**Background**

Hire companies and glazing contractors set heavy panes indoors, where cranes can't reach and four people now lift by hand. They need a walk-behind, battery-powered vacuum lifter that one trained person can drive, load and set glass with. Hire fleets change operators weekly and repair machines themselves.

**Goals**

- Carry 280 kg close to the machine and 160 kg at full reach, with the glass then at least 0.75 m ahead of the front wheels.
- Bring the pane's centre to 1.8 m with 280 kg and 2.1 m with 160 kg, upright at every height.
- Pick up panes of up to 160 kg lying flat on 0.8 m trestles.
- Turn the pane a quarter turn in its own plane and 75° to either side.
- Adjust it sideways by 80 mm without driving.
- Travel at 6 km/h on level floors.
- Do half an hour's driving and 40 lifts on a charge, and recharge overnight.

**Constraints**

- Pass a doorway 900 mm wide and 2.0 m high with the gripping frame fitted. Length without glass under 2.5 m, for goods lifts; mass under 550 kg, for floors and trailers.
- 24 V supply and 700 W traction power, the class that the fleets service; charging from a 230 V, 16 A IEC 60309 connector.
- A leak in one place or a power failure must not drop the pane. The machine must stop an overload before it tips forward. EN 13155 applies.
- Indoor sites, 0 to 40 °C, dust, wet glass.
- Wearing parts change with hand tools.
- 150 machines a year, at a factory cost of about €11,000 each.
- The maker is a mid-sized equipment builder with welding, machining, sheet-metal and assembly shops, and regular suppliers of castings, forgings, mouldings, rubber, gears, electronics and surface treatment.

---

**Holding glass ahead of the wheels**

The first question is what keeps the rear wheel on the floor. Legs reaching forward under the pane would do it cheaply, but they would hit the wall that the glass goes into. So I balance the load. With the boom in, the pane's centre lies 0.54 m ahead of the front axle: 280 × 0.54 = 151 kg m. Half a metre further out, 160 kg asks 167 kg m. Ten 25 mm steel plates, 172 kg together, sit about 0.92 m behind the axle and give 158 kg m; the chassis and batteries give the rest. I estimate that 260 kg would tip the machine at full level reach, so 160 kg leaves (260 − 160) × 1.04 / 1.035 = 100 kg on the rear wheel.

That wheel also does the warning. Its post floats 3 mm in its bearings and a 480 N spring pushes it down. When the wheel load falls to about 85 kg, the post drops away from a switch. Every boom movement except drawing in is then cut, lowering included, since lowering a raised boom carries the load outward.

Three wheels suit the doorway: two plain ones in front and one bought 700 W drive wheel behind, steered by a tiller. Two driven front wheels would need a second motor and controller. Rolling 770 kg at a resistance of 0.02 takes 151 N, or 19 N m at the 125 mm wheel radius; the drive gives 48 N m.

For the sideways adjustment the whole chassis slides 100 mm along its front axle. Friction at 0.1 is at most 0.76 kN, against 2.5 kN from a small actuator. With the slide at its end and the pane swivelled to the same side, the weight lies up to 170 mm off the middle, so one wheel would take (256 + 170) / 512 = 83 % of it, or 6.3 kN, if the rear wheel carried nothing. With the rear wheel's share I estimate about 5.1 kN, slightly more than the 4.9 kN that a 500 kg wheel allows, so I buy 700 kg wheels of the same size, good for 6.9 kN. I size the axle for the full 6.3 kN. The wheel's centre is 48 mm from the shoulder of the 25 mm seat: 302 N m over 1.53 cm³ is 197 MPa, about a quarter of the 750 MPa at which 42CrMo4 yields. The notch at the sharp shoulder and jolts aren't in that sum and must be worked out before release. The two bushes sit in one tube through both chassis walls, reamed after welding, so they stay in line.

Swivelled fully sideways, the pane hangs 331 mm off the middle and moves the common centre 280 × 331 / 770 = 120 mm. With the axle shifted as well, little margin is left. A 40 × 3 tube, welded across under the floor plate, therefore holds a 140 mm roller 0.37 m out on each side, 10 mm above the floor. Fold-out legs could reach 0.6 m, but would protect only when the operator remembered them. So near the wheels, a roller touches after 3 to 4° of lean and must push harder. I size the tube for 3 kN, two fifths of the loaded weight: 634 N m at the chassis wall, or 136 of the 355 MPa at which S355 yields. On a ramp's crest or a sill over 10 mm the rollers touch too. The empty machine then lifts its front wheels. With 160 kg at full reach, though, the common centre lies only 100 × 1.035 / 650 = 0.16 m behind the front axle, ahead of the rollers at 0.26 m, so the drive wheel would lift, and the only brake with it. Ramps and such sills are therefore for the empty machine; whether the hire fleets can work within that is still to be asked.

**Getting the pane up, out and upright**

A forklift-type mast that raises a pane's centre to 2.1 m must itself telescope to pass a 2 m door, and it still needs a separate reach. A telescopic boom on a fixed mast does both. It pivots 1,090 mm up and swings from −30° to +50°.

Level, 280 kg at 1.56 m makes 4.3 kN m, and about 5.1 with the boom's own weight. The actuators' lever there is 410 mm, so they must push 12.4 kN. One 10 kN actuator is too weak; two give 8.2 kN m. At +50° the lever falls to 267 mm and they still give 5.3 kN m, for about 3.5 asked. Hydraulics would be more compact, but would bring oil near finished floors and a power pack to service. One controller keeps the two actuators in step, and a clamp ties their tubes together.

The inner boom is an 80 × 5 tube in a 100 × 5 one. Fully out, the moment at the mouth is about 2.4 kN m: over 33 cm³ that is 73 MPa, well inside S355. The tubes leave 5 mm a side, filled by 4 mm acetal pads and shims, two pads to a face so that they straddle the weld seam. The pads are then 320 mm apart and carry about 7.5 and 9.6 kN. At a friction of 0.2 that resists with 3.4 kN, against the telescope's 10 kN.

Tilting is harder. Keeping glass upright at every height takes 30° back and 50° forward on the boom, and facing a trestle takes about 90° forward. With some room to lean the glass, I allow 49° back and 104° forward. An actuator straight onto the head would swing a crank through 153°, with only 23 % of its length as lever at the ends. Fully back, a 20 kN actuator needs 58 mm of lever, hence a 250 mm crank and 486 mm of stroke, and the arms that carry the actuator would have to grow with it. I put the long lever on the boom as a rocker and join it to the head by a short link. The stroke is then 289 mm, and the actuator's effective lever 84 mm fully back and 46 mm fully forward: 1.7 and 0.92 kN m, for about 1.16 and 0.73.

The price is link force. Fully back, the link passes only 19 mm from the tilt pin, so the 1.16 kN m becomes about 62 kN. The bowed 30 × 20 link sees about 310 MPa and the 25 mm tilt pin about 340; the head pin, through the link's eye, sees about 380. All are quenched and tempered 42CrMo4, which yields at about 750; S355 would have no margin.

Swivel and rotation stay manual. Each motor would add a gearbox, a controller and a cable, and the cost aim doesn't allow for them. Spring plungers lock the swivel every 30° and the rotation every 45°. A pane gripped 50 mm off centre loads the 8 mm rotation pin with 137 N m / 66 mm = 2.1 kN, or 41 MPa.

**Two ways to hold on**

Four 300 mm cups hang on uprights that slide along a crossbar. Each diagonal pair has its own pump, tank, non-return valve, gauge and release valve, so a leak leaves a pair that spans the pane. At −70 kPa a cup holds 140 kg in shear. Below that level, unless both pairs are empty, lifting is blocked and a lamp and sounder start; a 9 V cell sounds the alarm if the power fails. The release lock springs back, so letting go takes two hands. Water traps guard the pumps.

**Made 150 times a year**

No piece earns a mould or a pattern at this number. Chassis, cheeks and side plates are laser-cut plate, welded to sawn tube; head and fork are plates welded to machined blocks; hood and boxes are folded or rolled 2 mm sheet; pins and bosses are turned. This asks for flat profiles, open weld access and bores finished after welding. Actuators, drive wheel, pumps, cups, valves and all electrics but one relay board are bought.

Cables leave the control box through glands and a grommeted slot in its bottom. The tilt and telescope leads run in a conduit along the boom, and slack loops take up its stroke. Two steel pipes carry vacuum forward, and coiled hoses follow the head.

The chassis is welded and coated first, then gets axle, steering, counterweights and electrics. The two booms are shimmed on the bench and pinned to the mast as one unit; head, yoke and batteries follow. The mouth pads come out after their outside plates are unscrewed. Most pivot pins are held by end screws.

**Against the brief**

Two changes required below before release aren't in the model yet: it still has four 300 mm cups, with the counterweight sized for them, and nothing releases the drive wheel's brake for the sideways adjustment.

- Load: 280 kg in and 160 kg out, met by calculation with four cups; with eight, the counterweight must grow first. Stability to be tested.
- Reach: met, 0.85 m ahead of the tyres with the boom level.
- Height: met, 2.03 m with 280 kg and 2.41 m with 160 kg, upright throughout.
- Flat panes at 0.8 m: met in height, with the boom out and nearly level. The pane's centre is then only 0.43 m ahead of the tyres, so under deeper panes the trestles must stand astride the machine.
- Turning: met in range, with 90° to each side and half a turn each way in the pane's plane. With 280 kg swivelled and the axle at the end of its slide, one front wheel carries about 5.1 kN, slightly past the rating of a 500 kg wheel; the 700 kg wheels allow 6.9 kN and leave room for the heavier eight-cup frame; to be tested.
- Sideways: 100 mm at the axle, to be tested with glass. If the braked rear wheel holds its place, the machine also turns, by up to 5.5° over that travel. That would skew the pane, so the drive wheel needs a way to follow, steered crosswise with its brake off.
- Doorway: met with the four-cup frame's crossbar turned upright, 758 mm wide and 1.87 m high; the eight-cup frame must still be checked. The machine itself is 630 mm over its wheel nuts, and 0.8 m over its rollers.
- Length 2.2 m: met. Mass: met at 490 kg with four cups; eight bring it to about 540 kg, so near the limit that it must be weighed.
- 6 km/h, 24 V, 700 W: met by rating.
- Charge: driving takes 18 Ah, lifting 14, tilting and pumps about 9, together 41 Ah. The batteries' 62 Ah is a 20-hour rating, and at 30 to 40 A lead-acid gives only about two thirds of it, so this isn't shown to be enough. The currents must be worked out for the real loads, larger batteries fitted if they don't fall, and the result tested. The 8 A charger on its IEC 60309 inlet restores 41 Ah in about 5 hours plus a slower finish, so overnight.
- One leak: not met yet; power failure: to be tested. The tanks and non-return valves should keep the pane held, but one circuit alone carries a centred 280 kg with nothing in reserve, and less off centre. All four cups carry twice the load. Before release each circuit must do that alone, off centre too, with four 350 mm cups instead of two of 300 mm: 4 × 140 × (350 / 300)² = 762 kg. I estimate 25 kg more at the head and about as much counterweight to balance it, so tipping, doorway and mass must be reworked, and the cost worked out, with that frame.
- Overload: the switch should open at about 175 kg at full level reach; to be tested. It senses forward tipping only, and legs that fold would leave sideways safety to the operator. The rollers are therefore fixed, 0.8 m over both, which still passes a doorway and, at 75° of swivel, comes about as near the wall as the tyres do. Sideways stability is to be tested with 280 kg at full height, swivelled and with the axle at the end of its slide, also while the machine leans onto a roller.
- EN 13155: not met while one circuit can't hold twice the load. Its other demands, dust, wet glass and temperature: to be tested.
- Hand-tool service: met for mouth pads, cups, pins and rollers; tail pads need the inner boom drawn out, and pressed bushes a puller.
- Cost: not costed. Manual swivel and rotation, bought drives and tool-free steelwork serve it.

design.py (build123d, millimetres) builds the pieces and their assembly, and ends with product, the parts list, where each made piece names the folder of its shop programs. Its other words: bodies: what moves as one, the first standing still; joins: how the copies of a body hold; joints: a tree, each at 0 in the pose drawn; stops: copies that meet at the end of a range; loops: pins that close a linkage; followers: pushed along until they touch; rolls: how it runs on the floor; springs: their two ends; cables: drawn only; order: each copy with the way it comes from, and how far; show: about six seconds of the product at work; along: threaded on before the wire is fixed; carries: the load of its use; yearly: how many are made in a year; spec: the ratings, loads, sizes and flows of such a product; drives: what moves each axis; tools: tool points with their payload. Part 1 of 5:

FILE: design.py
"""Walk-behind vacuum glazing robot, 280 kg. The front axle lies at x = 0, the tiller toward +x, the left side toward -y."""
from functools import cache
from math import acos, asin, atan2, cos, degrees, hypot, pi, radians, sin, sqrt, tan

from build123d import *


SHIFT, STEER, LIFT, REACH = 40, -14, 31.5, 260
SHIFT_HALF, LIFT_RANGE, REACH_STROKE, TILT_BACK, TILT_FORWARD = 50, (-30, 50), 500, 49, 104

# Standard sizes
PITCH = {3: 0.5, 4: 0.7, 5: 0.8, 6: 1, 8: 1.25, 10: 1.5, 12: 1.75, 16: 2, 20: 2.5}
CLEAR = {3: 3.4, 4: 4.5, 5: 5.5, 6: 6.6, 8: 9, 10: 11, 12: 13}
CAP_HEAD = {3: (5.5, 3, 2.5), 4: (7, 4, 3), 5: (8.5, 5, 4), 6: (10, 6, 5), 8: (13, 8, 6), 10: (16, 10, 8), 12: (18, 12, 10)}  # ISO 4762
BUTTON_HEAD = {4: (7.6, 2.2, 2.5), 5: (9.5, 2.75, 3), 6: (10.5, 3.3, 4), 8: (14, 4.4, 5), 10: (17.5, 5.5, 6)}  # ISO 7380
HEX_HEAD = {6: (10, 4), 8: (13, 5.3), 10: (16, 6.4), 12: (18, 7.5)}  # ISO 4017
SHOULDER_SCREW = {12: (18, 9, 6, 10, 16), 16: (24, 11, 8, 12, 18)}  # ISO 7379: head, its height, key, thread, its length
LOCK_NUT = {4: (7, 3.2, 5), 6: (10, 5.2, 7), 8: (13, 6.8, 9.2), 10: (16, 8.4, 11.4), 12: (18, 10.8, 14.4), 20: (30, 18, 24)}  # ISO 7040
BUSH = {20: (23, 11.5, 30, 1.5), 25: (28, 21.5, 35, 1.5), 30: (34, 26, 42, 2), 40: (44, 16, 53, 2)}  # ISO 3547: outside, length, flange
WASHER = {6: (6.4, 12, 1.6), 10: (10.5, 20, 2), 12: (13, 24, 2.5), 16: (17, 30, 3)}  # ISO 7089
CLINCH = {4: (5.4, 7.9, 2), 5: (6.4, 8.7, 2), 6: (8.7, 11, 4)}  # clinch nuts: shank, body, height
RIVET_NUT = (6, 9, 13)  # thread, outside, length
PLUNGER = {8: (16, 19, 10), 12: (20, 22, 12)}  # index plungers by their pin: thread, flats, stroke
PANEL_HOLE = 22.5  # IEC 60947-5-1
WIDE_WASHER = {8: (9, 28, 3), 10: (11, 34, 3), 12: (13.5, 44, 4)}  # ISO 7094
G14, G14_PITCH, G18, G18_PITCH = 13.16, 1.337, 9.73, 0.907  # ISO 228 vacuum ports
FINE = 1.5  # pitch of the fine threads
RUN, TIGHT, LEAD = 0.05, 0.06, 0.5  # a running fit's play, off the shaft; a pressed bush's oversize; lead-in chamfer
SEAT_N7 = 0.03  # undersize of a ball bearing's seat
SHEET, SHEET_R = 2, 2

# Chassis
PAN_Z, PAN_T, PAN_TOP, PAN_HALF, NOSE_TOP = 100, 6, 209, 155, 249
NOSE_X, BULKHEAD_X, TAPER_X, TAPER_ANGLE, PAN_BEND_R = -110, 174, 668, 48, 14
PAN_IN, FLOOR_Z = PAN_HALF - PAN_T, PAN_Z + PAN_T
TAB, TAB_T = 22, 6
DECK_X, DECK_T, DECK_SCREWS, DECK_SLOT = 390, 3, (405, 615), (650, 60, 90)
BEARER, BEARER_W, BEARER_X = 40, 15, (225, 345)
CROSS_W, CROSS_T = 80, 15
TANK, TANK_X, TANK_Y, TANK_LENGTH = (100, 60, 4), 285, 92, 180
SOCKET_D, SOCKET_L, SOCKET_UP = 20, 14, 3
TANK_PORTS, ELBOW_H = ((-20, 0), (20, 0), (20, -28)), 17  # pump, outlet, gauge
TANK_DRAIN_X, DRAIN_WAY_D = 70, 34
PUMP_X, PUMP_Y, PUMP_SCREWS, PUMP_FOOT, PUMP_INLET = 45, 82, (45, 37), 4, (61, 10, 86)
TRAP_HALF, TRAP_PORT_Z, TRAP_HOSE_X = 12, 48, 30
SHELF_X, SHELF_T, SHELF_SCREWS = (-85, 146), 3, (-60, 120)

# Front axle and side shift
TYRE_R, TYRE_W, RIM_R, TRACK_HALF = 190, 88, 117, 256
AXLE_D, AXLE_HALF, AXLE_SEAT_D, AXLE_END = 40, 208, 25, 95
AXLE_BOSS_D, AXLE_BOSS_L, COLLAR_T, SPACER_T = 60, 2 * PAN_HALF + 2, 10, 4
AXLE_SEAT_PLAY = 0.03  # with its chrome the seat is 24.99, h6
WHEEL_BEARING, HUB_L = (25, 52, 15), 55  # 6205
HUB_Y = AXLE_HALF + COLLAR_T + SPACER_T
SHIFT_X, SHIFT_EYE_Y, SHIFT_EYE_W, SHIFT_LUG_T = 68, -55, 20, 15

# Battery box, hood and mudguards
BOX_X, BOX_L, BOX_HALF, BOX_TOP, LID_LIP, LID_SIDE_LIP, BOX_SCREW_Y = 187, 200, 256, 459, 24, 14, 120
LID_KNOB, ISOLATOR, ISOLATOR_SCREW = (-28, 445), (-141, 405), 34
FUSES, FUSE_SCREW = {"main": (-55, 375), "auxiliary": (-75, 345), "charge": (-165, 345)}, 32
BATTERY, BATTERY_SHOULDER, BATTERY_GAP, MAT_T = (175, 242, 190), 172, 16, 4  # EN 50342 L2
BATTERY_POST, BATTERY_LID = (70, 100), (-30, 40, 15)  # the lid's front, back and set-back at each end
HOOD_TOP, HOOD_X, HOOD_R, HOOD_Z, HOOD_SCREWS, HOOD_SCREW_Z = 447, 130, 250, 230, (-80, 100), 239
GUARD_R, GUARD_ANGLE, GUARD_TIP, GUARD_HALF = 201, 62, 135, 256

# Stabilisers: fixed rollers on a tube under the floor plate, 800 over their screws
ROLLER_BEAM, ROLLER_BEAM_HALF, ROLLER_PLATE_T = 40, 336, 12
ROLLER_D, ROLLER_W, ROLLER_BORE = 140, 36, 20
ROLLER_AT, ROLLER_Y = (260, PAN_Z - ROLLER_BEAM / 2), ROLLER_BEAM_HALF + ROLLER_PLATE_T

# Mast, rear beam and counterweights
PIVOT, MAST_LEAN, MAST_D, MAST_W, MAST_T, MAST_OVER = (1020, 1090), 15, 150, 100, 5, 45
MAST_BOSS_D, MAST_BOSS_L, MAIN_PIN_D, WELD_GROOVE = 50, 101, 30, 3.5
PORT_Y, ELBOW_Z, GAUGE_Z = 23, -125, -237
MAST_WAYS_FRONT, MAST_WAYS_REAR = ((0, -980), (0, -735)), ((-20, -475), (0, -755))
WAY_D, SMALL_WAY_D = 44, 30
HAND_HOLE_D = 60  # in the mast's front, facing the hose tails of the elbows and gauges
BEAM_Z, BEAM_H, BEAM_END, BEAM_END_T, TIE_EYE_Z = 470, 200, 1135, 8, 346
WEIGHT_T, WEIGHT_COUNT, WEIGHT_PINS, WEIGHT_PIN_Z, WEIGHT_PIN_D = 25, 5, (876, 1004), 489, 25
WEIGHT_SPACER_D, BEAD_ROOM = 45, (37, 6)
WEIGHT_TOP, WEIGHT_STEP, WEIGHT_FOOT, WEIGHT_REAR, WEIGHT_LEG, WEIGHT_GRIP, WEIGHT_GAP = 578, 397, 230, 1148, 162, (943, 538, 150, 26), 70

# Steering, drive and tiller
POST_X, POST_D, POST_TOP_D, POST_COLLAR_D, POST_TUBE_D, POST_TUBE_Z = 1035, 35, 30, 45, 76, (362, 578)
POST_BEARING, POST_NUT_H, POST_FLOAT = (35, 62, 14), 8, 3  # 6007; when an overload unloads the rear wheel, the post drops off the switch above it
POST_SEAT_T = 6
STEER_HALF, STEER_STOP_R, STEER_STOP_D, STEER_SLOT_W = 90, 62, 25, 28
TURNTABLE_D, TURNTABLE_Z, TURNTABLE_T, DRIVE_PCD, DRIVE_WAY = 284, 288, 12, 200, (-12, -100)
DRIVE_R, DRIVE_W, DRIVE_HUB_R, MOTOR_Z, GEAR_CASE = 125, 76, 95, 147, (42, 80)
STRUT_X, STRUT_SCREWS, FOOT_BAR, FOOT_Z, FOOT_Y, FOOT_FRONT = 128, (200, 255), (25, 6), 57, -112, -120
TILLER_Z, TILLER_ROOT, TILLER_GAP, TILLER_T, TILLER_NOSE, CROSS_BOLT_Z = 598, 48, 48, 6, -32, 612
TILLER_TURN_Z, TILLER_BACK, TILLER_BELLY, TILLER_END = 685, (73, 320), (101, 227), 360
GRIP_Z, GRIP_SCREW = 953, 24
SWITCH_SHELF_Z, SWITCH_SHELF_T, STRIKER_TOP, SWITCH_SCREW_Z = 698, 8, 708, 770
STRIKER_THREAD, STRIKER_SET = 25, 11

# Control box, along the mast from the pivot
CASE_X, CASE_Z, CASE_HALF, RAIL_T, RAIL_Z = (-248, -83), (-680, -325), 50, 8, (-400, -610)
CASE_MID = (sum(CASE_X) / 2, sum(CASE_Z) / 2)
CASE_SCREW_Y, STOP_BUTTON, CASE_TOP_WAY, PENDANT_GLAND = 25, (-135, 14), (-104, -20), (15, -350)
CASE_SLOT, CASE_SLOT_Z = (126, 50, 14), 65
BOOM_GLAND, LAMP_AT, ACCESS_D, GLAND_HOLE = (-18, -350), (0, -378), 16, 20.2  # in the front wall
GASKET_T, GASKET_GAP = 3, 2  # free and squeezed
CHARGER_AT, CHARGER_SCREW, INLET_AT, INLET_SCREW = (-165, -448), 92, (-156, -612), (24, 34)
LEAD_FUSE_AT, SMALL_FUSE_SCREW = (-232, -455), 21
PANEL, PANEL_T, PANEL_POSTS, PANEL_GAP = (146, 330), 4, (65, 105), 6
BOARD, BOARD_T, BOARD_AT, BOARD_HOLES, BOARD_GAP = (116, 92), 1.6, (0, 116), (53, 41), 8
TERMINALS = {"pump 1": (-36, -39), "switch 1": (-18, -39), "supply": (0, -39), "switch 2": (18, -39), "pump 2": (36, -39),
             "stop": (-41, 40), "coil": (-27, 40), "charger": (-16, 40), "speed": (-5, 40), "overload": (-51, 30), "grip 1": (-38, 30), "grip 2": (-23, 30), "signal": (-6, 30),
             "pendant": (26, 40), "receiver": (26, 31), "commands": (26, 22)}
BRIDGE_X, BRIDGE_W, LIFT_BRIDGE_X, LIFT_BRIDGE_W, BRIDGE_Y, BRIDGE_SCREW = (-46, -22, 2), 22, 36, 42, 18, 42
TRACTION_AT, TRACTION_SCREW, CONTACTOR_AT, CONTACTOR_SCREW = (-22, -92), 54, (38, -80), 34
BUS_FUSE_AT = (41, -138)

# Actuators: eye to eye drawn in, stroke, end of the tube
LIFT_DRIVE, REACH_DRIVE, TILT_DRIVE = (778, 550, 752), (748, 500, 716), (482, 289, 458)  # the tilt actuator's end switches end the tilt both ways
EYE_W, EYE_GAP, EYE_D, ROD_D, DRIVE_TUBE, GEARBOX = 23, 24, 12.2, 30, 43, 105
LIFT_FOOT, LIFT_Y, LIFT_LUG_T, LIFT_EYE, LIFT_CLAMP_Z, CLAMP_T = (468, 234), 92, 8, (-395, 125), 510, 15
LIFT_BOLT, ROD_PILOT, BRACKET_TOP = (12, 40), 9.5, 36

# Outer boom, from the pivot
BOOM, BOOM_T, BOOM_Z, BOOM_TAIL, BOOM_MOUTH, MOUTH_ANGLE = 100, 5, 155, 95, -837, 10
PACKER_T, CHEEK_T, CHEEK_R, CHEEK_TIP, KEEPER_T, KEEPER_Z = 3, 10, 80, -300, 6, 30
CHEEK_Y = BOOM / 2 + PACKER_T
PAD_X, PAD_PLATE_T, PAD_SCREW = -790, 8, (16, 22)
PAD, PAD_SHIM_T = (70, 16, 4), 0.6  # two to a face, astride the tube's seam; shims of 0 to 1.5 suit the tightest place in the bore and take up wear
REACH_EYE, SADDLE_X, SADDLE_T, SADDLE_SCREW = (-135, 70), -742, 20, 29
PIPE_D, PIPE_Y, PIPE_Z, PIPE_X, PIPE_POSTS, HOIST_X = 14, 22, 230, (-600, -12), (-536, -39), -338
VALVE_BAR_X, VALVE_BAR_T, VALVE_LOCK_X, VALVE_STROKE, UNION_L, VALVE_L, VALVE_SLEEVE_D, HANDLE_L = 40, 20, 53, 10, 36, 100, 26, 70
CLIP_X, CLIP_Z, ARM_CLIP_X, ARM_CLIP_Z, CONDUIT_D = (-430, -625, -740), 190, (440, 485), 180, 20
CLIP_OFF, CLIP_FOOT = 19, 5.5
ANTENNA_AT, RECEIVER_AT, RECEIVER_SCREW, PENDANT_AT, PENDANT_LEAN, TRAY_W = (-20, 39), (-5, 103), 46, (-124, -2), 12, 72

# Inner boom, from the tilt pin
TILT_PIN, INNER, INNER_T, INNER_X, TAIL_PAD_X, PEG_D = (-1140, 102), 80, 5, (225, 1210), 1170, 8
INNER_Z = BOOM_Z - TILT_PIN[1]
SIDE_T, SIDE_NOSE_R, SIDE_KNEE, ARM_END, ARM_Z, SIDE_REAR = 8, 58, 328, 792, (150, 209), 286
TILT_PIN_D, LINK_PIN_D, ROCKER_PIN_D, TILT_EYE, TILT_STOP, ROCKER_PIVOT = 25, 25, 20, (771, 187), (54, 8), (127, 34)
REACH_ROD_EYE = (257, REACH_EYE[1] - TILT_PIN[1])
STOP_BLOCK, STOP_SCREW_Z = (24, 38, 10), -12
ROCKER_GAP, ROCKER_HUB_D, ROCKER_HUB_L, ROD_PIN_D = 32, 34, 22, 12
ROCKER_L, ROCKER_T, ROCKER_R, ROCKER_LINK, LINK_L, LINK_T, LINK_BOW = 193, 14, 22, (6, 86), 168, 20, 10  # link
LINK_W, LINK_EYE_R, LINK_BUSH_L = 30, 22, 11.5

# Head and yoke, from the tilt pin
HEAD_H, EAR_T, EAR_X, HEAD_LINK, SWIVEL_X, SWIVEL_HALF = 60, 25, -56, (4, 51), -90, 90
HEAD_HALF = EYE_GAP / 2 + EAR_T
INDEX_R, INDEX_T, INDEX_GAP, INDEX_HOLE_R, INDEX_STEP, SWIVEL_STOP_R = 70, 10, 0.5, 58, 30, 25
SWIVEL_LOCK_D, LOCK_D, LOCK_PLAY = 12, 8, 0.5
FORK_GAP, FORK_T, FORK_W, FORK_X = 64, 12, 72, (-215, -170)
DISC_D, DISC_T, DISC_HOLE_R, SPINDLE_D, SPINDLE_SEAT_D, SPINDLE_THREAD, LOCK_TAB_T = 160, 8, 66, 40, 36, (20, 32), 10
BAR, BAR_T, BAR_L, SLEEVE, SLEEVE_L, UPRIGHT, UPRIGHT_L, UPRIGHT_Y = 50, 4, 1210, 60, 90, 40, 750, 488
HOLDER, HOLDER_L, CUP_PITCH, GUIDE_D, GUIDE_X, STEM_D, SLACK = 50, 75, 420, 28, (-358, -272), 20, 1
CUP_D, CUP_PLATE_D, CUP_BACK, CUP_DEPTH, KNOB_BOSS_D, KNOB_BOSS_L = 300, 175, -398, 17, 16, 18
PANE, PANE_OFF, PANE_SKEW, CUP_STROKE = (12, 2580, 1690), (-45, 128), -2, 14
DISC_X = FORK_X[0] - BUSH[SPINDLE_D][3]
BAR_X = DISC_X - DISC_T - BAR / 2
UPRIGHT_X = BAR_X + SLACK - SLEEVE / 2 - UPRIGHT / 2
CUP_Y = UPRIGHT_Y - SLACK + HOLDER / 2 + GUIDE_D / 2

# Frames
X, Y, Z = Vector(1, 0, 0), Vector(0, 1, 0), Vector(0, 0, 1)
SIDES = (-1, 1)


def at(point, way, x_dir=None):
    """A place whose z points along way."""
    return Location(Plane(Vector(point), x_dir=x_dir, z_dir=Vector(way)))


def spot(frame, *point):
    return (frame * Pos(*point)).position


def heading(frame, way):
    return spot(frame, Vector(way)) - frame.position


def xz(pair, y=0):
    return Vector(pair[0], y, pair[1])


def upright(y, x=0, z=0):
    """Stands a plate in the x-z plane; its thickness runs from y toward -y."""
    return Pos(x, y, z) * Rot(90, 0, 0)


def across(x, y=0, z=0):
    """Stands a plate in the y-z plane; its thickness runs from x toward +x."""
    return at((x, y, z), X, Y)


def pair(inner, t, x=0, z=0):
    """Two plates of thickness t, left and right, their inner faces at that distance from the middle."""
    return [upright(-inner, x, z), upright(inner + t, x, z)]


def grid(a, b):
    return [(i * a, j * b) for i in SIDES for j in SIDES]


def mast_x(z, face=0):
    """The x of the mast's middle, front (-1) or back (1) at height z."""
    return PIVOT[0] - (PIVOT[1] - z) * tan(radians(MAST_LEAN)) + face * MAST_D / 2 / cos(radians(MAST_LEAN))


def aim(a, b):
    """An actuator's place: its rear eye at a, its rod toward b, its motor above or behind."""
    return at(a, b - a, Y.cross(b - a))


def rocker_lean(tilt):
    """The rocker's angle when the head is tilted back so far on the boom."""
    reach = spot(Rot(0, tilt, 0), xz(HEAD_LINK)) - xz(ROCKER_PIVOT)
    arm = hypot(*ROCKER_LINK)
    between = acos((reach.length ** 2 + arm ** 2 - LINK_L ** 2) / (2 * reach.length * arm))
    return degrees(atan2(reach.X, reach.Z) + between - atan2(*ROCKER_LINK))


def tilt_length(tilt):
    """The tilt actuator, eye to eye."""
    return (xz(ROCKER_PIVOT) + spot(Rot(0, rocker_lean(tilt), 0), 0, 0, ROCKER_L) - xz(TILT_EYE)).length


WORLD = Location()
ON_AXLE = Pos(0, SHIFT, TYRE_R)
ON_MAST = Pos(xz(PIVOT)) * Rot(0, MAST_LEAN, 0)
ON_POST = Pos(POST_X, 0, 0) * Rot(0, 0, STEER)
ON_BOOM = Pos(xz(PIVOT)) * Rot(0, LIFT, 0)
ON_INNER = ON_BOOM * Pos(TILT_PIN[0] - REACH, 0, TILT_PIN[1])
ON_HEAD = ON_INNER * Rot(0, -LIFT, 0)
ON_ROCKER = ON_INNER * Pos(xz(ROCKER_PIVOT)) * Rot(0, rocker_lean(-LIFT), 0)
LINK_ENDS = spot(ON_HEAD, xz(HEAD_LINK)), spot(ON_ROCKER, xz(ROCKER_LINK))
ON_LINK = at(LINK_ENDS[0], -Y, LINK_ENDS[1] - LINK_ENDS[0])
ON_HUB = {s: ON_AXLE * at((0, s * HUB_Y, 0), s * Y, X) for s in SIDES}
ON_LIFT = {s: aim(xz(LIFT_FOOT, s * LIFT_Y), spot(ON_BOOM, xz(LIFT_EYE, s * LIFT_Y))) for s in SIDES}
ON_TILT = aim(spot(ON_INNER, xz(TILT_EYE)), spot(ON_ROCKER, 0, 0, ROCKER_L))
ON_REACH = ON_BOOM * at(xz(REACH_EYE), -X, -Z)
ON_SHIFT = at((SHIFT_X, SHIFT_EYE_Y, TYRE_R), Y, X)
ON_PANEL = ON_MAST * at((CASE_MID[0], PANEL_GAP + PANEL_T - CASE_HALF, CASE_MID[1]), Y, -X)
ON_TRAY = ON_BOOM * Pos(xz(PENDANT_AT, CHEEK_Y + CHEEK_T + TRAY_W / 2)) * Rot(0, PENDANT_LEAN, 0)
ON_FACES = [Pos(0, 0, BOOM_Z) * Rot(a, 0, 0) for a in (0, 90, 180, 270)]  # top, left, bottom, right
LIFT_L = (spot(ON_BOOM, xz(LIFT_EYE)) - xz(LIFT_FOOT)).length
TILT_L = tilt_length(-LIFT)
REACH_L = REACH_EYE[0] - (TILT_PIN[0] - REACH + REACH_ROD_EYE[0])
CUPS = [(s, k) for s in SIDES for k in (1, -1)]
ON_SLEEVE = {s: ON_HEAD * Pos(BAR_X + SLACK, s * UPRIGHT_Y, -SLACK) * at((0, 0, 0), Y, X) for s in SIDES}
ON_HOLDER = {(s, k): ON_HEAD * at((UPRIGHT_X + SLACK, s * (UPRIGHT_Y - SLACK), k * CUP_PITCH / 2), -s * Z, X) for s, k in CUPS}
ON_CUP = {(s, k): ON_HEAD * at((CUP_BACK, s * CUP_Y, k * CUP_PITCH / 2), X, Y) for s, k in CUPS}
CORNER = at((0, 0, 0), X + Y, Z)  # the way of a sleeve's hand screw


# Sketches and features that many pieces share
def outline(*corners):
    """A face from corners (x, y) or (x, y, radius)."""
    edges, ends = [], []
    for before, corner, after in zip(corners[-1:] + corners[:-1], corners, corners[1:] + corners[:1]):
        p = Vector(corner[:2])
        if len(corner) < 3:
            ends.append((p, None, p))
            continue
        a, b = (Vector(before[:2]) - p).normalized(), (Vector(after[:2]) - p).normalized()
        half = acos(a.dot(b)) / 2
        leg = corner[2] / tan(half)
        ends.append((p + a * leg, p + (a + b).normalized() * corner[2] * (1 / sin(half) - 1), p + b * leg))
    for (start, middle, end), following in zip(ends, ends[1:] + ends[:1]):
        if middle is not None:
            edges.append(Edge.make_three_point_arc(start, middle, end))
        if (following[0] - end).length > 1e-4:
            edges.append(Edge.make_line(end, following[0]))
    face = Face(Wire(edges))
    return face if face.normal_at().Z > 0 else -face


def lever(a, b):
    """A face round two circles (x, y, radius)."""
    way = atan2(b[1] - a[1], b[0] - a[0])
    turn = acos((a[2] - b[2]) / hypot(b[0] - a[0], b[1] - a[1]))
    rim = lambda c, angle: (c[0] + c[2] * cos(way + angle), c[1] + c[2] * sin(way + angle))
    return Face(Wire([Edge.make_three_point_arc(rim(a, turn), rim(a, pi), rim(a, -turn)), Edge.make_line(rim(a, -turn), rim(b, -turn)),
                      Edge.make_three_point_arc(rim(b, -turn), rim(b, 0), rim(b, turn)), Edge.make_line(rim(b, turn), rim(a, turn))]))


def folded(points, t, r):
    """The section of a sheet of thickness t along a middle line, with inside radius r at each bend."""
    line = [Vector(p) for p in points]
    ways = [(b - a).normalized() for a, b in zip(line, line[1:])]
    sides = []
    for s in SIDES:
        side = []
        for p, a, b in zip(line, ways[:1] + ways, ways + ways[-1:]):
            q = p + Z.cross(a + b) * (s * t / 2 / (1 + a.dot(b)))
            turn = a.cross(b).Z
            side.append((q.X, q.Y) if abs(turn) < 1e-9 else (q.X, q.Y, r if turn * s > 0 else r + t))
        sides.append(side)
    return outline(*sides[0], *sides[1][::-1])


def rolled(tail, centre, r, t, angle):
    """The section of a sheet that runs level from x = tail to above centre, then rolls down through angle (+ toward +x)."""
    rim = lambda radius, a: (centre[0] + radius * sin(radians(a)), centre[1] + radius * cos(radians(a)))
    loop = [(tail, centre[1] + r), (tail, centre[1] + r + t)]
    return Face(Wire([Edge.make_line(*loop), Edge.make_line(loop[1], rim(r + t, 0)), Edge.make_three_point_arc(*(rim(r + t, angle * k) for k in (0, 0.5, 1))),
                      Edge.make_line(rim(r + t, angle), rim(r, angle)), Edge.make_three_point_arc(*(rim(r, angle * k) for k in (1, 0.5, 0))), Edge.make_line(rim(r, 0), loop[0])]))


def holes(d, *points):
    with Locations(*points):
        Circle(d / 2, mode=Mode.SUBTRACT)


def arc_slot(centre, r, first, last, w):
    arc = Edge.make_circle(r, Plane(Vector(centre)), first, last)
    SlotArc(arc, w, mode=Mode.SUBTRACT)


def tube_section(w, h, t):
    """A cold-formed hollow section, EN 10219."""
    RectangleRounded(w, h, 2 * t)
    RectangleRounded(w - 2 * t, h - 2 * t, t, mode=Mode.SUBTRACT)


def round_on(point, way, d, length, mode=Mode.ADD):
    add(Solid.make_cylinder(d / 2, length, Plane(Vector(point), z_dir=Vector(way))), mode=mode)


def drill(point, way, d, depth):
    round_on(point, way, d, depth, Mode.SUBTRACT)


def lead_in(point, way, d, deep=LEAD):
    add(Solid.make_cone(d / 2 + deep, d / 2, deep, Plane(Vector(point), z_dir=Vector(way))), mode=Mode.SUBTRACT)


def blind_thread(point, way, d, depth):
    """A tapped hole, with the tapping drill three pitches deeper and its point."""
    core, deep = d - PITCH[d], depth + 3 * PITCH[d]
    drill(point, way, d, depth)
    drill(point, way, core, deep)
    add(Solid.make_cone(core / 2, 0, 0.3 * core, Plane(Vector(point) + Vector(way) * deep, z_dir=Vector(way))), mode=Mode.SUBTRACT)


def relief(d, z, way):
    """An undercut at the end of a male thread that runs up to a shoulder at z."""
    core = round(d - 1.5 * PITCH[d], 1) / 2
    spin((core, z), (d / 2, z), (d / 2, z + way * 2.5), (core, z + way * 2.5), mode=Mode.SUBTRACT)


def block(x, y, z, r=0, mode=Mode.ADD):
    """A box between (from, to) on each axis, its upright edges rounded by r."""
    corners = [(a, b, r) if r else (a, b) for a, b in ((x[0], y[0]), (x[1], y[0]), (x[1], y[1]), (x[0], y[1]))]
    add(Solid.extrude(Pos(0, 0, z[0]) * outline(*corners), Z * (z[1] - z[0])), mode=mode)


def span(size, middle=0):
    return middle - size / 2, middle + size / 2


def spin(*corners, mode=Mode.ADD):
    """Revolves corners (r, z) or (r, z, radius) about z."""
    revolve(Plane.XZ * outline(*corners), Axis.Z, mode=mode)


def turned(steps, bores=(), start=0, lead=LEAD):
    """Revolves steps (diameter, length) that follow each other up z, less such bores; every outer corner has a lead-in."""
    def flank(rows, out):
        z, line = start, []
        for k, (d, length) in enumerate(rows):
            low = k == 0 or out * (d - rows[k - 1][0]) > 2 * lead
            high = k == len(rows) - 1 or out * (d - rows[k + 1][0]) > 2 * lead
            line += [(d / 2 - out * lead, z), (d / 2, z + lead)] if low else [(d / 2, z)]
            z += length
            line += [(d / 2, z - lead), (d / 2 - out * lead, z)] if high else [(d / 2, z)]
        return line
    inside = flank(bores, -1) if bores else [(0, start), (0, start + sum(s[1] for s in steps))]
    spin(*flank(steps, 1), *inside[::-1])


def hexagon(flats, z, height, mode=Mode.ADD):
    r = flats / 2 / cos(pi / 6)
    add(Solid.extrude(Pos(0, 0, z) * outline(*((r * cos(k * pi / 3), r * sin(k * pi / 3)) for k in range(6))), Z * height), mode=mode)


def coil_spring(sizes):
    with BuildPart() as part:
        with BuildSketch():
            Circle(sizes["outer"] / 2)
            holes(sizes["outer"] - 2 * sizes["wire"], (0, 0))
        extrude(amount=sizes["fitted_length"])
    return part.part


def mitre(point, way):
    """Saws off what lies beyond the point."""
    split(bisect_by=Plane(Vector(point), z_dir=Vector(way)), keep=Keep.BOTTOM)


def lean(angle):
    """The z axis, leaning toward +x."""
    return Vector(sin(radians(angle)), 0, cos(radians(angle)))


# Chassis
TAPER_END = (TAPER_X + (PAN_HALF - PAN_T / 2 - MAST_W / 2 - PAN_T / 2 * cos(radians(TAPER_ANGLE))) / tan(radians(TAPER_ANGLE)),
             MAST_W / 2 + PAN_T / 2 * cos(radians(TAPER_ANGLE)))
TAPER_OUT = TAPER_X + PAN_T / 2 * tan(radians(TAPER_ANGLE / 2))
TAPER_FOOT = TAPER_OUT + (PAN_HALF - MAST_W / 2) / tan(radians(TAPER_ANGLE))


def make_floor_plate():
    left = [(NOSE_X, -PAN_HALF), (TAPER_OUT, -PAN_HALF, PAN_BEND_R + PAN_T), (TAPER_FOOT, -MAST_W / 2), (mast_x(FLOOR_Z, 1), -MAST_W / 2, 2 * MAST_T)]
    with BuildPart() as part:
        with BuildSketch():
            add(outline(*left, *((c[0], -c[1], *c[2:]) for c in left[::-1])))
            holes(12, (0, 0), (LIFT_FOOT[0], 0), (mast_x(FLOOR_Z), 0))  # drains
            holes(DRAIN_WAY_D, *((TANK_X + TANK_DRAIN_X, s * TANK_Y) for s in SIDES))
        extrude(amount=PAN_T)
    return part.part


def make_left_wall():
    middle = PAN_T / 2 - PAN_HALF
    with BuildPart() as part:
        extrude(Pos(0, 0, FLOOR_Z) * folded([(NOSE_X, middle), (TAPER_X, middle), (TAPER_END[0], -TAPER_END[1])], PAN_T, PAN_BEND_R), NOSE_TOP - FLOOR_Z)
        block((BULKHEAD_X + PAN_T, PIVOT[0]), span(2 * BOX_HALF), (PAN_TOP, BOX_TOP), mode=Mode.SUBTRACT)
        drill((0, -PAN_HALF, TYRE_R), Y, AXLE_BOSS_D + 0.2, PAN_T)
        for x in HOOD_SCREWS:
            drill((x, -PAN_HALF, HOOD_SCREW_Z), Y, 6, PAN_T)
    return part.part


def make_right_wall():
    with BuildPart() as part:
        add(mirror(make_left_wall(), Plane.XZ, mode=Mode.PRIVATE))
        with BuildSketch(Plane.XZ.offset(-PAN_HALF)):  # the shift actuator's tube lies in this notch
            with Locations((SHIFT_X, NOSE_TOP)):
                SlotCenterToCenter(2 * (NOSE_TOP - TYRE_R), 33, rotation=90)
        extrude(amount=PAN_T, mode=Mode.SUBTRACT)
    return part.part


def make_nose_plate():
    with BuildPart() as part:
        with BuildSketch():
            Rectangle(2 * PAN_IN, NOSE_TOP - FLOOR_Z, align=(Align.CENTER, Align.MIN))
        extrude(amount=PAN_T)
    return part.part


def make_bulkhead():
    with BuildPart() as part:
        with BuildSketch():
            Rectangle(2 * PAN_IN, NOSE_TOP - FLOOR_Z, align=(Align.CENTER, Align.MIN))
            with Locations((0, 40)):
                SlotOverall(90, 50, mode=Mode.SUBTRACT)
            holes(SMALL_WAY_D, *((s * TANK_Y, TANK[1] + SOCKET_UP + ELBOW_H + 5) for s in SIDES))
        extrude(amount=PAN_T)
    return part.part


def make_axle_boss():  # one tube through both walls, so that its two bushes lie in line
    with BuildPart() as part:
        turned([(AXLE_BOSS_D, AXLE_BOSS_L)], [(BUSH[AXLE_D][0], AXLE_BOSS_L)])
    return part.part


def make_shift_lug():
    root = -PAN_IN - SHIFT_EYE_Y
    with BuildPart() as part:
        with BuildSketch():
            add(outline((-25, root), (40, root), (20, 18, 15), (-20, 18, 15)))
            holes(12, (0, 0))
        extrude(amount=SHIFT_LUG_T)
    return part.part


def make_screw_tab():
    with BuildPart() as part:
        with BuildSketch():
            RectangleRounded(TAB, TAB, 2)
            holes(6, (0, 0))
        extrude(amount=TAB_T)
    return part.part


def make_bearer():
    with BuildPart() as part:
        with BuildSketch(Plane.XZ):
            Rectangle(BEARER_W, BEARER)
        extrude(amount=PAN_HALF, both=True)
        for y in (-BOX_SCREW_Y, 0, BOX_SCREW_Y):
            blind_thread((0, y, BEARER / 2), -Z, 6, 12)
    return part.part


def make_cross_plate():
    with BuildPart() as part:
        with BuildSketch():
            Rectangle(CROSS_W, 2 * PAN_IN)
        extrude(amount=CROSS_T)
    return part.part


def make_lift_lug():
    foot = PAN_TOP - LIFT_FOOT[1]
    with BuildPart() as part:
        with BuildSketch():
            add(outline((-28, foot), (28, foot), (0, 34, 15)))
            holes(LIFT_BOLT[0], (0, 0))
        extrude(amount=LIFT_LUG_T)
    return part.part


def make_tank_tube():
    with BuildPart() as part:
        with BuildSketch(Plane.YZ):
            tube_section(*TANK)
        extrude(amount=TANK_LENGTH / 2, both=True)
        for x, y in TANK_PORTS:
            drill((x, y, TANK[1] / 2), -Z, SOCKET_D + 0.2, TANK[2])
        drill((TANK_DRAIN_X, 0, -TANK[1] / 2), Z, SOCKET_D + 0.2, TANK[2])
    return part.part


def make_tank_socket():
    with BuildPart() as part:
        turned([(SOCKET_D, SOCKET_L)], [(G14, SOCKET_L)], -SOCKET_L)
    return part.part


def make_tank_end():
    with BuildPart() as part:
        with BuildSketch():
            RectangleRounded(TANK[0] - TANK[2], TANK[1] - TANK[2], 6)
        extrude(amount=TANK[2])
    return part.part


def make_mast():
    foot = (FLOOR_Z - PIVOT[1]) / cos(radians(MAST_LEAN))
    pin = spot(ON_MAST.inverse(), WEIGHT_PINS[0], -MAST_W / 2, WEIGHT_PIN_Z)
    with BuildPart() as part:
        with BuildSketch(Plane.XY.offset(MAST_OVER)):
            tube_section(MAST_D, MAST_W, MAST_T)
        extrude(amount=foot - MAST_D)
        mitre((0, 0, foot), -lean(-MAST_LEAN))
        drill((0, -MAST_W / 2, 0), Y, MAST_BOSS_D + 0.2, MAST_W)
        drill(pin, Y, WEIGHT_PIN_D + 0.2, MAST_W)
        for y, z in MAST_WAYS_FRONT:
            drill((-MAST_D / 2, y, z), X, WAY_D, MAST_T)
        for y, z in MAST_WAYS_REAR:
            drill((MAST_D / 2, y, z), -X, SMALL_WAY_D, MAST_T)
        for z in (ELBOW_Z, GAUGE_Z):
            drill((-MAST_D / 2, 0, z), X, HAND_HOLE_D, MAST_T)
            for s in SIDES:
                drill((MAST_D / 2, s * PORT_Y, z), -X, G14, MAST_T)
        for s in SIDES:  # the boss's weld lies flush in this groove
            lead_in((0, s * MAST_W / 2, 0), -s * Y, MAST_BOSS_D + 0.2, WELD_GROOVE)
    return part.part


def make_mast_cap():
    with BuildPart() as part:
        with BuildSketch():
            RectangleRounded(MAST_D - MAST_T, MAST_W - MAST_T, 8)
        extrude(amount=MAST_T)
    return part.part


def make_mast_boss():
    with BuildPart() as part:
        turned([(MAST_BOSS_D, MAST_BOSS_L)], [(BUSH[MAIN_PIN_D][0], MAST_BOSS_L)], -MAST_BOSS_L / 2)
    return part.part


def make_rear_beam():
    front = mast_x(BEAM_Z, 1) - POST_X
    with BuildPart() as part:
        with BuildSketch(Plane.YZ.offset(BEAM_END - POST_X)):
            tube_section(MAST_W, BEAM_H, MAST_T)
        extrude(amount=-2 * BEAM_H)
        mitre((front, 0, 0), lean(MAST_LEAN - 90))
        drill((0, 0, BEAM_H / 2), -Z, POST_TUBE_D + 0.2, BEAM_H)
        drill((-STEER_STOP_R, 0, -BEAM_H / 2), Z, STEER_STOP_D + 0.2, MAST_T)
        drill((WEIGHT_PINS[1] - POST_X, -MAST_W / 2, WEIGHT_PIN_Z - BEAM_Z), Y, WEIGHT_PIN_D + 0.2, MAST_W)
    return part.part


def make_beam_end():
    half, top, low = MAST_W / 2 - 2, BEAM_Z + BEAM_H / 2 - 2 - TIE_EYE_Z, BEAM_Z - BEAM_H / 2 - TIE_EYE_Z
    with BuildPart() as part:
        with BuildSketch():
            add(outline((-half, top, 8), (-half, low, 10), (0, -54, 27), (half, low, 10), (half, top, 8)))
            holes(30, (0, 0))
        extrude(amount=BEAM_END_T)
    return part.part


def make_post_tube(stock=0):
    length, seat, width = POST_TUBE_Z[1] - POST_TUBE_Z[0], POST_BEARING[1] - SEAT_N7 - stock, POST_BEARING[2]
    with BuildPart() as part:
        turned([(POST_TUBE_D, length)], [(seat, width), (56, length - 2 * width), (seat, width)])
        for z, way in ((0, Z), (length, -Z)):
            lead_in((0, 0, z), way, seat, LEAD + stock / 2)
    return part.part


def make_steering_stop():
    with BuildPart() as part:
        turned([(STEER_STOP_D, BEAM_Z - BEAM_H / 2 + MAST_T - TURNTABLE_Z)])
    return part.part


WEIGHT_PIN_IN = MAST_W / 2 - 8
WEIGHT_IN = MAST_W / 2 + WEIGHT_GAP
WEIGHT_OUT = WEIGHT_IN + WEIGHT_COUNT * WEIGHT_T


def make_weight_pin():
    length = WEIGHT_OUT - 2 - WEIGHT_PIN_IN
    with BuildPart() as part:
        turned([(WEIGHT_PIN_D, length)], lead=1)
        blind_thread((0, 0, length), -Z, 12, 28)
    return part.part


def make_weight_spacer():
    with BuildPart() as part:
        turned([(WEIGHT_SPACER_D, WEIGHT_GAP)], [BEAD_ROOM, (WEIGHT_PIN_D + 1, WEIGHT_GAP - BEAD_ROOM[1])])  # the counterbore clears the pin's weld
    return part.part


def make_counterweight():
    front = lambda z, back=1: (mast_x(z, -1) + back - WEIGHT_PINS[0], z - WEIGHT_PIN_Z)
    rear = lambda z: (WEIGHT_REAR - WEIGHT_PINS[0], z - WEIGHT_PIN_Z)
    with BuildPart() as part:
        with BuildSketch():
            add(outline((*front(WEIGHT_TOP), 22), (*front(WEIGHT_FOOT), 22), (*front(WEIGHT_FOOT, WEIGHT_LEG), 22), (*front(WEIGHT_STEP, WEIGHT_LEG), 35),
                        (*rear(WEIGHT_STEP), 22), (*rear(WEIGHT_TOP), 30)))
            with Locations((WEIGHT_GRIP[0] - WEIGHT_PINS[0], WEIGHT_GRIP[1] - WEIGHT_PIN_Z)):
                SlotOverall(*WEIGHT_GRIP[2:], mode=Mode.SUBTRACT)
            holes(WEIGHT_PIN_D + 1, (0, 0), (WEIGHT_PINS[1] - WEIGHT_PINS[0], 0))
        extrude(amount=WEIGHT_T)
    return part.part


def make_switch_shelf():
    root = mast_x(SWITCH_SHELF_Z + SWITCH_SHELF_T, 1) - POST_X
    with BuildPart() as part:
        with BuildSketch():
            add(outline((root, -26), (32, -26, 20), (32, 26, 20), (root, 26)))
            holes(22, (0, 0))
        extrude(amount=SWITCH_SHELF_T)
    return part.part


def make_switch_plate():
    foot, top = SWITCH_SHELF_Z + SWITCH_SHELF_T, SWITCH_SCREW_Z + 20
    with BuildPart() as part:
        with BuildSketch():
            add(outline((mast_x(foot, 1) - POST_X, foot - SWITCH_SCREW_Z), (18, foot - SWITCH_SCREW_Z), (18, 20, 5), (mast_x(top, 1) - POST_X, 20)))
            holes(4, (-10, 0), (10, 0))
        extrude(amount=5)
    return part.part


def make_case_rail():
    with BuildPart() as part:
        with BuildSketch():
            RectangleRounded(76, 25, 3)
            holes(6, (-CASE_SCREW_Y, 0), (CASE_SCREW_Y, 0))
        extrude(amount=RAIL_T)
    return part.part


def make_deck():
    notch = mast_x(PAN_TOP, -1) - 1
    left = [(DECK_X, -PAN_HALF, 3), (TAPER_OUT, -PAN_HALF, PAN_BEND_R + PAN_T), (TAPER_FOOT - 4, -MAST_W / 2 - 4), (TAPER_FOOT - 4, -MAST_W / 2 - 1), (notch, -MAST_W / 2 - 1, 3)]
    with BuildPart() as part:
        with BuildSketch():
            add(outline(*left, *((c[0], -c[1], *c[2:]) for c in left[::-1])))
            with Locations(*((LIFT_FOOT[0], s * LIFT_Y) for s in SIDES)):
                RectangleRounded(72, EYE_GAP + 2 * LIFT_LUG_T + 16, 5, mode=Mode.SUBTRACT)
            with Locations((DECK_SLOT[0], 0)):
                RectangleRounded(*DECK_SLOT[1:], 15, mode=Mode.SUBTRACT)
            holes(CLEAR[6], *((x, s * (PAN_IN - TAB / 2)) for x in DECK_SCREWS for s in SIDES))
        extrude(amount=DECK_T)
    return part.part


def make_pump_shelf():
    with BuildPart() as part:
        with BuildSketch():
            with Locations((sum(SHELF_X) / 2, 0)):
                RectangleRounded(SHELF_X[1] - SHELF_X[0], 2 * PAN_IN - 1, 5)
            holes(CLEAR[6], *((x, s * (PAN_IN - TAB / 2)) for x in SHELF_SCREWS for s in SIDES))
            holes(CLINCH[5][0], *((PUMP_X + x, s * PUMP_Y + y) for s in SIDES for x, y in grid(*PUMP_SCREWS)))
        extrude(amount=SHELF_T)
    return part.part


# Front axle
def make_axle(stock=0):
    thread = AXLE_END - (HUB_Y - AXLE_HALF) - HUB_L
    end = [(24, thread), (AXLE_SEAT_D - AXLE_SEAT_PLAY + stock, AXLE_END - thread)]
    with BuildPart() as part:
        turned([*end, (AXLE_D - RUN, 2 * AXLE_HALF), *end[::-1]], start=-AXLE_HALF - AXLE_END, lead=1)
    return part.part


def make_axle_collar():
    with BuildPart() as part:
        with BuildSketch():
            Circle(AXLE_BOSS_D / 2)
            holes(AXLE_SEAT_D + 1, (0, 0))
        extrude(amount=COLLAR_T)
    return part.part


def make_shift_arm():
    with BuildPart() as part:
        with BuildSketch():
            add(lever((0, 0, AXLE_BOSS_D / 2), (SHIFT_X, 0, 16)))
            holes(AXLE_SEAT_D + 1, (0, 0))
            holes(CLEAR[10], (SHIFT_X, 0))
        extrude(amount=COLLAR_T)
    return part.part


def make_wheel_spacer(length=SPACER_T):
    with BuildPart() as part:
        turned([(32, length)], [(AXLE_SEAT_D + 0.3, length)])
    return part.part


def make_bearing_spacer():
    return make_wheel_spacer(HUB_L - 2 * WHEEL_BEARING[2])


# Battery box and hood
BOX_MID, BOX_IN = BOX_X + BOX_L / 2, BOX_HALF - SHEET - SHEET_R
WALL_H = BOX_TOP - SHEET - NOSE_TOP
BOX_SCREWS = [(x - BOX_MID, s * BOX_SCREW_Y) for x in BEARER_X for s in SIDES]
BATTERY_X = BOX_X + SHEET + 1 + BATTERY[0] / 2
BATTERY_Z = NOSE_TOP + SHEET + MAT_T


def make_battery_tray():
    half = BOX_IN - SHEET / 2
    with BuildPart() as part:
        extrude(Plane.YZ * folded([(-half, WALL_H), (-half, SHEET / 2), (half, SHEET / 2), (half, WALL_H)], SHEET, SHEET_R), BOX_L / 2 - SHEET, both=True)
        with BuildSketch():
            with Locations(*BOX_SCREWS, (BEARER_X[0] - BOX_MID, 0)):
                Circle(CLEAR[6] / 2)
            with Locations((BOX_L / 2 - 13, 0)):  # way for the battery leads
                SlotOverall(60, 16, rotation=90)
        extrude(amount=SHEET, mode=Mode.SUBTRACT)
    return part.part


def box_wall(high):
    return outline((-BOX_IN, 0, SHEET + SHEET_R), (BOX_IN, 0, SHEET + SHEET_R), (BOX_IN, high), (-BOX_IN, high))


def make_box_front():
    with BuildPart() as part:
        extrude(box_wall(WALL_H), SHEET)
    return part.part


def make_box_rear():
    with BuildPart() as part:
        with BuildSketch(Plane.XY.shift_origin((0, -NOSE_TOP, 0))):
            add(Pos(0, NOSE_TOP) * box_wall(WALL_H - SHEET_R))
            holes(CLINCH[6][0] + 0.05, LID_KNOB)
            holes(32, ISOLATOR)
            holes(CLINCH[5][0], *((ISOLATOR[0] + s * ISOLATOR_SCREW, ISOLATOR[1]) for s in SIDES))
            holes(4, *((y + s * FUSE_SCREW, z) for y, z in FUSES.values() for s in SIDES))
        extrude(amount=SHEET)
    return part.part


def make_box_lid():
    half, rear, top = BOX_HALF - SHEET / 2, BOX_L / 2 + SHEET / 2, -SHEET / 2
    with BuildPart() as part:
        extrude(Plane.YZ.offset(-BOX_L / 2) * folded([(-half, -LID_SIDE_LIP), (-half, top), (half, top), (half, -LID_SIDE_LIP)], SHEET, SHEET_R), BOX_L - SHEET_R)
        extrude(Plane.XZ * folded([(0, top), (rear, top), (rear, -LID_LIP)], SHEET, SHEET_R), BOX_IN, both=True)
        drill((rear + SHEET, LID_KNOB[0], LID_KNOB[1] - BOX_TOP), -X, CLEAR[6], 2 * SHEET)
    return part.part


def make_battery_mat():
    with BuildPart() as part:
        with BuildSketch():
            with Locations((BATTERY_X - BOX_MID, 0)):
                RectangleRounded(BATTERY[0], 2 * BATTERY[1] + 10, 8)
            holes(14, *BOX_SCREWS, (BEARER_X[0] - BOX_MID, 0))
        extrude(amount=MAT_T)
    return part.part


def make_battery_clamp():
    (front, back, inset), rod = BATTERY_LID, BEARER_X[0] - BATTERY_X
    with BuildPart() as part:
        with BuildSketch():
            add(outline((rod - 14, -60, 6), (back + 8, -60, 3), (back + 8, 60, 3), (rod - 14, 60, 6)))
            with Locations(*(((front + back) / 2, s * (BATTERY_GAP / 2 + inset + 30)) for s in SIDES)):
                RectangleRounded(back - front + 0.4, 60.4, 8, mode=Mode.SUBTRACT)
            holes(CLEAR[6], (rod, 0))
        extrude(amount=5)
    return part.part


HOOD_CENTRE = (HOOD_X, HOOD_TOP - HOOD_R)
HOOD_ANGLE = degrees(acos((HOOD_Z - HOOD_CENTRE[1]) / (HOOD_R - SHEET)))


def make_hood():
    with BuildPart() as part:
        extrude(Plane.XZ * rolled(BOX_X - 0.5, HOOD_CENTRE, HOOD_R - SHEET, SHEET, -HOOD_ANGLE), PAN_HALF + SHEET, both=True)
    return part.part


def make_hood_side():
    r = HOOD_R - SHEET
    with BuildPart() as part:
        with BuildSketch():
            with BuildLine():
                edge = Polyline((HOOD_X - r * sin(radians(HOOD_ANGLE)), HOOD_Z), (BOX_X - 0.5, HOOD_Z), (BOX_X - 0.5, HOOD_TOP - SHEET), (HOOD_X, HOOD_TOP - SHEET))
                RadiusArc(edge @ 1, edge @ 0, -r)
            make_face()
            holes(CLEAR[6], *((x, HOOD_SCREW_Z) for x in HOOD_SCREWS))
        extrude(amount=SHEET)
    return part.part


def make_right_mudguard():
    inner = PAN_HALF + SHEET
    with BuildPart() as part:
        extrude(Plane.XZ.offset(-GUARD_HALF) * rolled(-GUARD_TIP - 10, (0, 0), GUARD_R, SHEET, GUARD_ANGLE), GUARD_HALF - inner, dir=-Y)
        plan = outline((-35, inner - 10), (2 * GUARD_R, inner - 10), (2 * GUARD_R, GUARD_HALF), (-GUARD_TIP - 45, GUARD_HALF, 26), (-35, inner))
        extrude(plan, 2 * GUARD_R, mode=Mode.INTERSECT)
    return part.part


def make_left_mudguard():
    with BuildPart() as part:
        add(mirror(make_right_mudguard(), Plane.XZ, mode=Mode.PRIVATE))
    return part.part


# Stabilisers
def make_roller_beam():
    with BuildPart() as part:
        with BuildSketch(Plane.XZ):
            tube_section(ROLLER_BEAM, ROLLER_BEAM, 3)
        extrude(amount=ROLLER_BEAM_HALF, both=True)
    return part.part


def make_roller_plate():
    with BuildPart() as part:
        with BuildSketch():
            RectangleRounded(ROLLER_BEAM, ROLLER_BEAM, 6)
            holes(12, (0, 0))
        extrude(amount=ROLLER_PLATE_T)
    return part.part


def make_roller_sleeve():
    with BuildPart() as part:
        turned([(ROLLER_BORE - 0.2, ROLLER_W + 1), (28, 3)], [(CLEAR[12], ROLLER_W + 4)])
    return part.part


def make_roller():
    with BuildPart() as part:
        bore, r = ROLLER_BORE / 2, ROLLER_D / 2
        spin((bore + 1, 0), (r, 0, 9), (r, ROLLER_W, 9), (bore + 1, ROLLER_W), (bore, ROLLER_W - 1), (bore, 1))
    return part.part


# Steering and tiller
POST_TOP = TILLER_Z + TILLER_ROOT - 1
DRIVE_BOLTS = grid(*[DRIVE_PCD / 2 * cos(pi / 4)] * 2)
COLLAR_Z = (TURNTABLE_Z + TURNTABLE_T, POST_TUBE_Z[0] - POST_SEAT_T)

# It pushes the post down with 480 N, so the overload switch opens while the rear wheel still carries 85 kg: at about 175 kg with the boom level and out, where 260 kg would tip.
POST_SPRING = {"wire": 5, "outer": 58, "active_coils": 3, "free_length": 90, "fitted_length": COLLAR_Z[1] - COLLAR_Z[0]}

def make_steering_post(stock=0):  # ground and greased where it slides in the bearings
    journal = [(POST_D - RUN + stock, POST_TUBE_Z[1] - COLLAR_Z[1]), (POST_D - RUN, TILLER_Z - POST_TUBE_Z[1])] if stock else [(POST_D - RUN, TILLER_Z - COLLAR_Z[1])]
    with BuildPart() as part:
        turned([(POST_D, TURNTABLE_T - 4), (POST_COLLAR_D, COLLAR_Z[1] - COLLAR_Z[0]), *journal, (POST_TOP_D - RUN, POST_TOP - TILLER_Z)], start=TURNTABLE_Z + 4)
        blind_thread((0, 0, POST_TOP), -Z, 10, 18)
        drill((0, -POST_D, CROSS_BOLT_Z), Y, 8.2, 2 * POST_D)
    return part.part


def make_post_spring():
    return coil_spring(POST_SPRING)


def make_spring_seat():  # its step bears on the bearing's inner ring alone
    with BuildPart() as part:
        turned([(POST_SPRING["outer"], POST_SEAT_T - 2), (POST_COLLAR_D - 1, 2)], [(POST_D + 0.3, POST_SEAT_T)])
    return part.part


def make_turntable():
    sweep = STEER_HALF - degrees(((STEER_SLOT_W - STEER_STOP_D) / 2 - 0.3) / STEER_STOP_R)
    with BuildPart() as part:
        with BuildSketch():
            Circle(TURNTABLE_D / 2)
            holes(POST_D + 0.2, (0, 0))
            holes(CLEAR[10], *DRIVE_BOLTS)
            holes(SMALL_WAY_D, DRIVE_WAY)
            arc_slot((0, 0), STEER_STOP_R, 180 - sweep, 180 + sweep, STEER_SLOT_W)  # limits the steering
        extrude(amount=TURNTABLE_T)
    return part.part


def make_striker():
    """Screwed in or out to set the overload switch, and locked by its nut."""
    with BuildPart() as part:
        turned([(10, STRIKER_THREAD), (18, STRIKER_TOP - POST_TOP - STRIKER_SET)], start=-STRIKER_THREAD, lead=1)
        relief(10, 0, -1)
        drill((0, -10, 20), Y, 6, 20)  # for a tommy bar
    return part.part


def make_guard_strut():
    with BuildPart() as part:
        with BuildSketch():
            with Locations((0, FOOT_Z)):
                RectangleRounded(GEAR_CASE[1] - GEAR_CASE[0] + 6, TURNTABLE_Z - 4 - FOOT_Z, 3, align=(Align.CENTER, Align.MIN))
            holes(CLEAR[8], *((0, z) for z in STRUT_SCREWS))
        extrude(amount=FOOT_BAR[1])
    return part.part


def make_foot_guard():
    rear = STRUT_X + 1.5 * FOOT_BAR[1]
    with BuildPart() as part:
        extrude(folded([(FOOT_FRONT, FOOT_Y), (rear, FOOT_Y), (rear, GEAR_CASE[1] - 5)], FOOT_BAR[1], 9), FOOT_BAR[0])
    return part.part


def make_tiller_block():
    with BuildPart() as part:
        block((TILLER_NOSE, 58), span(TILLER_GAP), (0, TILLER_ROOT))
        drill((0, 0, 0), Z, POST_TOP_D, TILLER_ROOT)
        lead_in((0, 0, 0), Z, POST_TOP_D)
        lead_in((0, 0, TILLER_ROOT), -Z, POST_TOP_D)
        drill((0, -TILLER_GAP / 2, CROSS_BOLT_Z - TILLER_Z), Y, 8.2, TILLER_GAP)
    return part.part


def make_tiller_cheek():
    turn = TILLER_TURN_Z - TILLER_Z
    with BuildPart() as part:
        with BuildSketch():
            with BuildLine():
                ends = []
                for (x, r), z in ((TILLER_BACK, TILLER_ROOT), (TILLER_BELLY, 0)):
                    small = turn - z
                    ends.append((TILLER_END, turn + sqrt(r ** 2 - (x + small + r - TILLER_END) ** 2)))
                    Line((TILLER_NOSE, z), (x, z))
                    RadiusArc((x, z), (x + small, turn), -small)
                    RadiusArc((x + small, turn), ends[-1], r)
                Line(*ends)
                Line((TILLER_NOSE, 0), (TILLER_NOSE, TILLER_ROOT))
            make_face()
            holes(8.2, (0, CROSS_BOLT_Z - TILLER_Z))
        extrude(amount=TILLER_T)
    return part.part


def make_tiller_end():
    with BuildPart() as part:
        with BuildSketch():
            Rectangle(TILLER_GAP, 76)
            holes(16, (0, 0))
            holes(CLEAR[8], (0, -GRIP_SCREW), (0, GRIP_SCREW))
        extrude(amount=10)
    return part.part
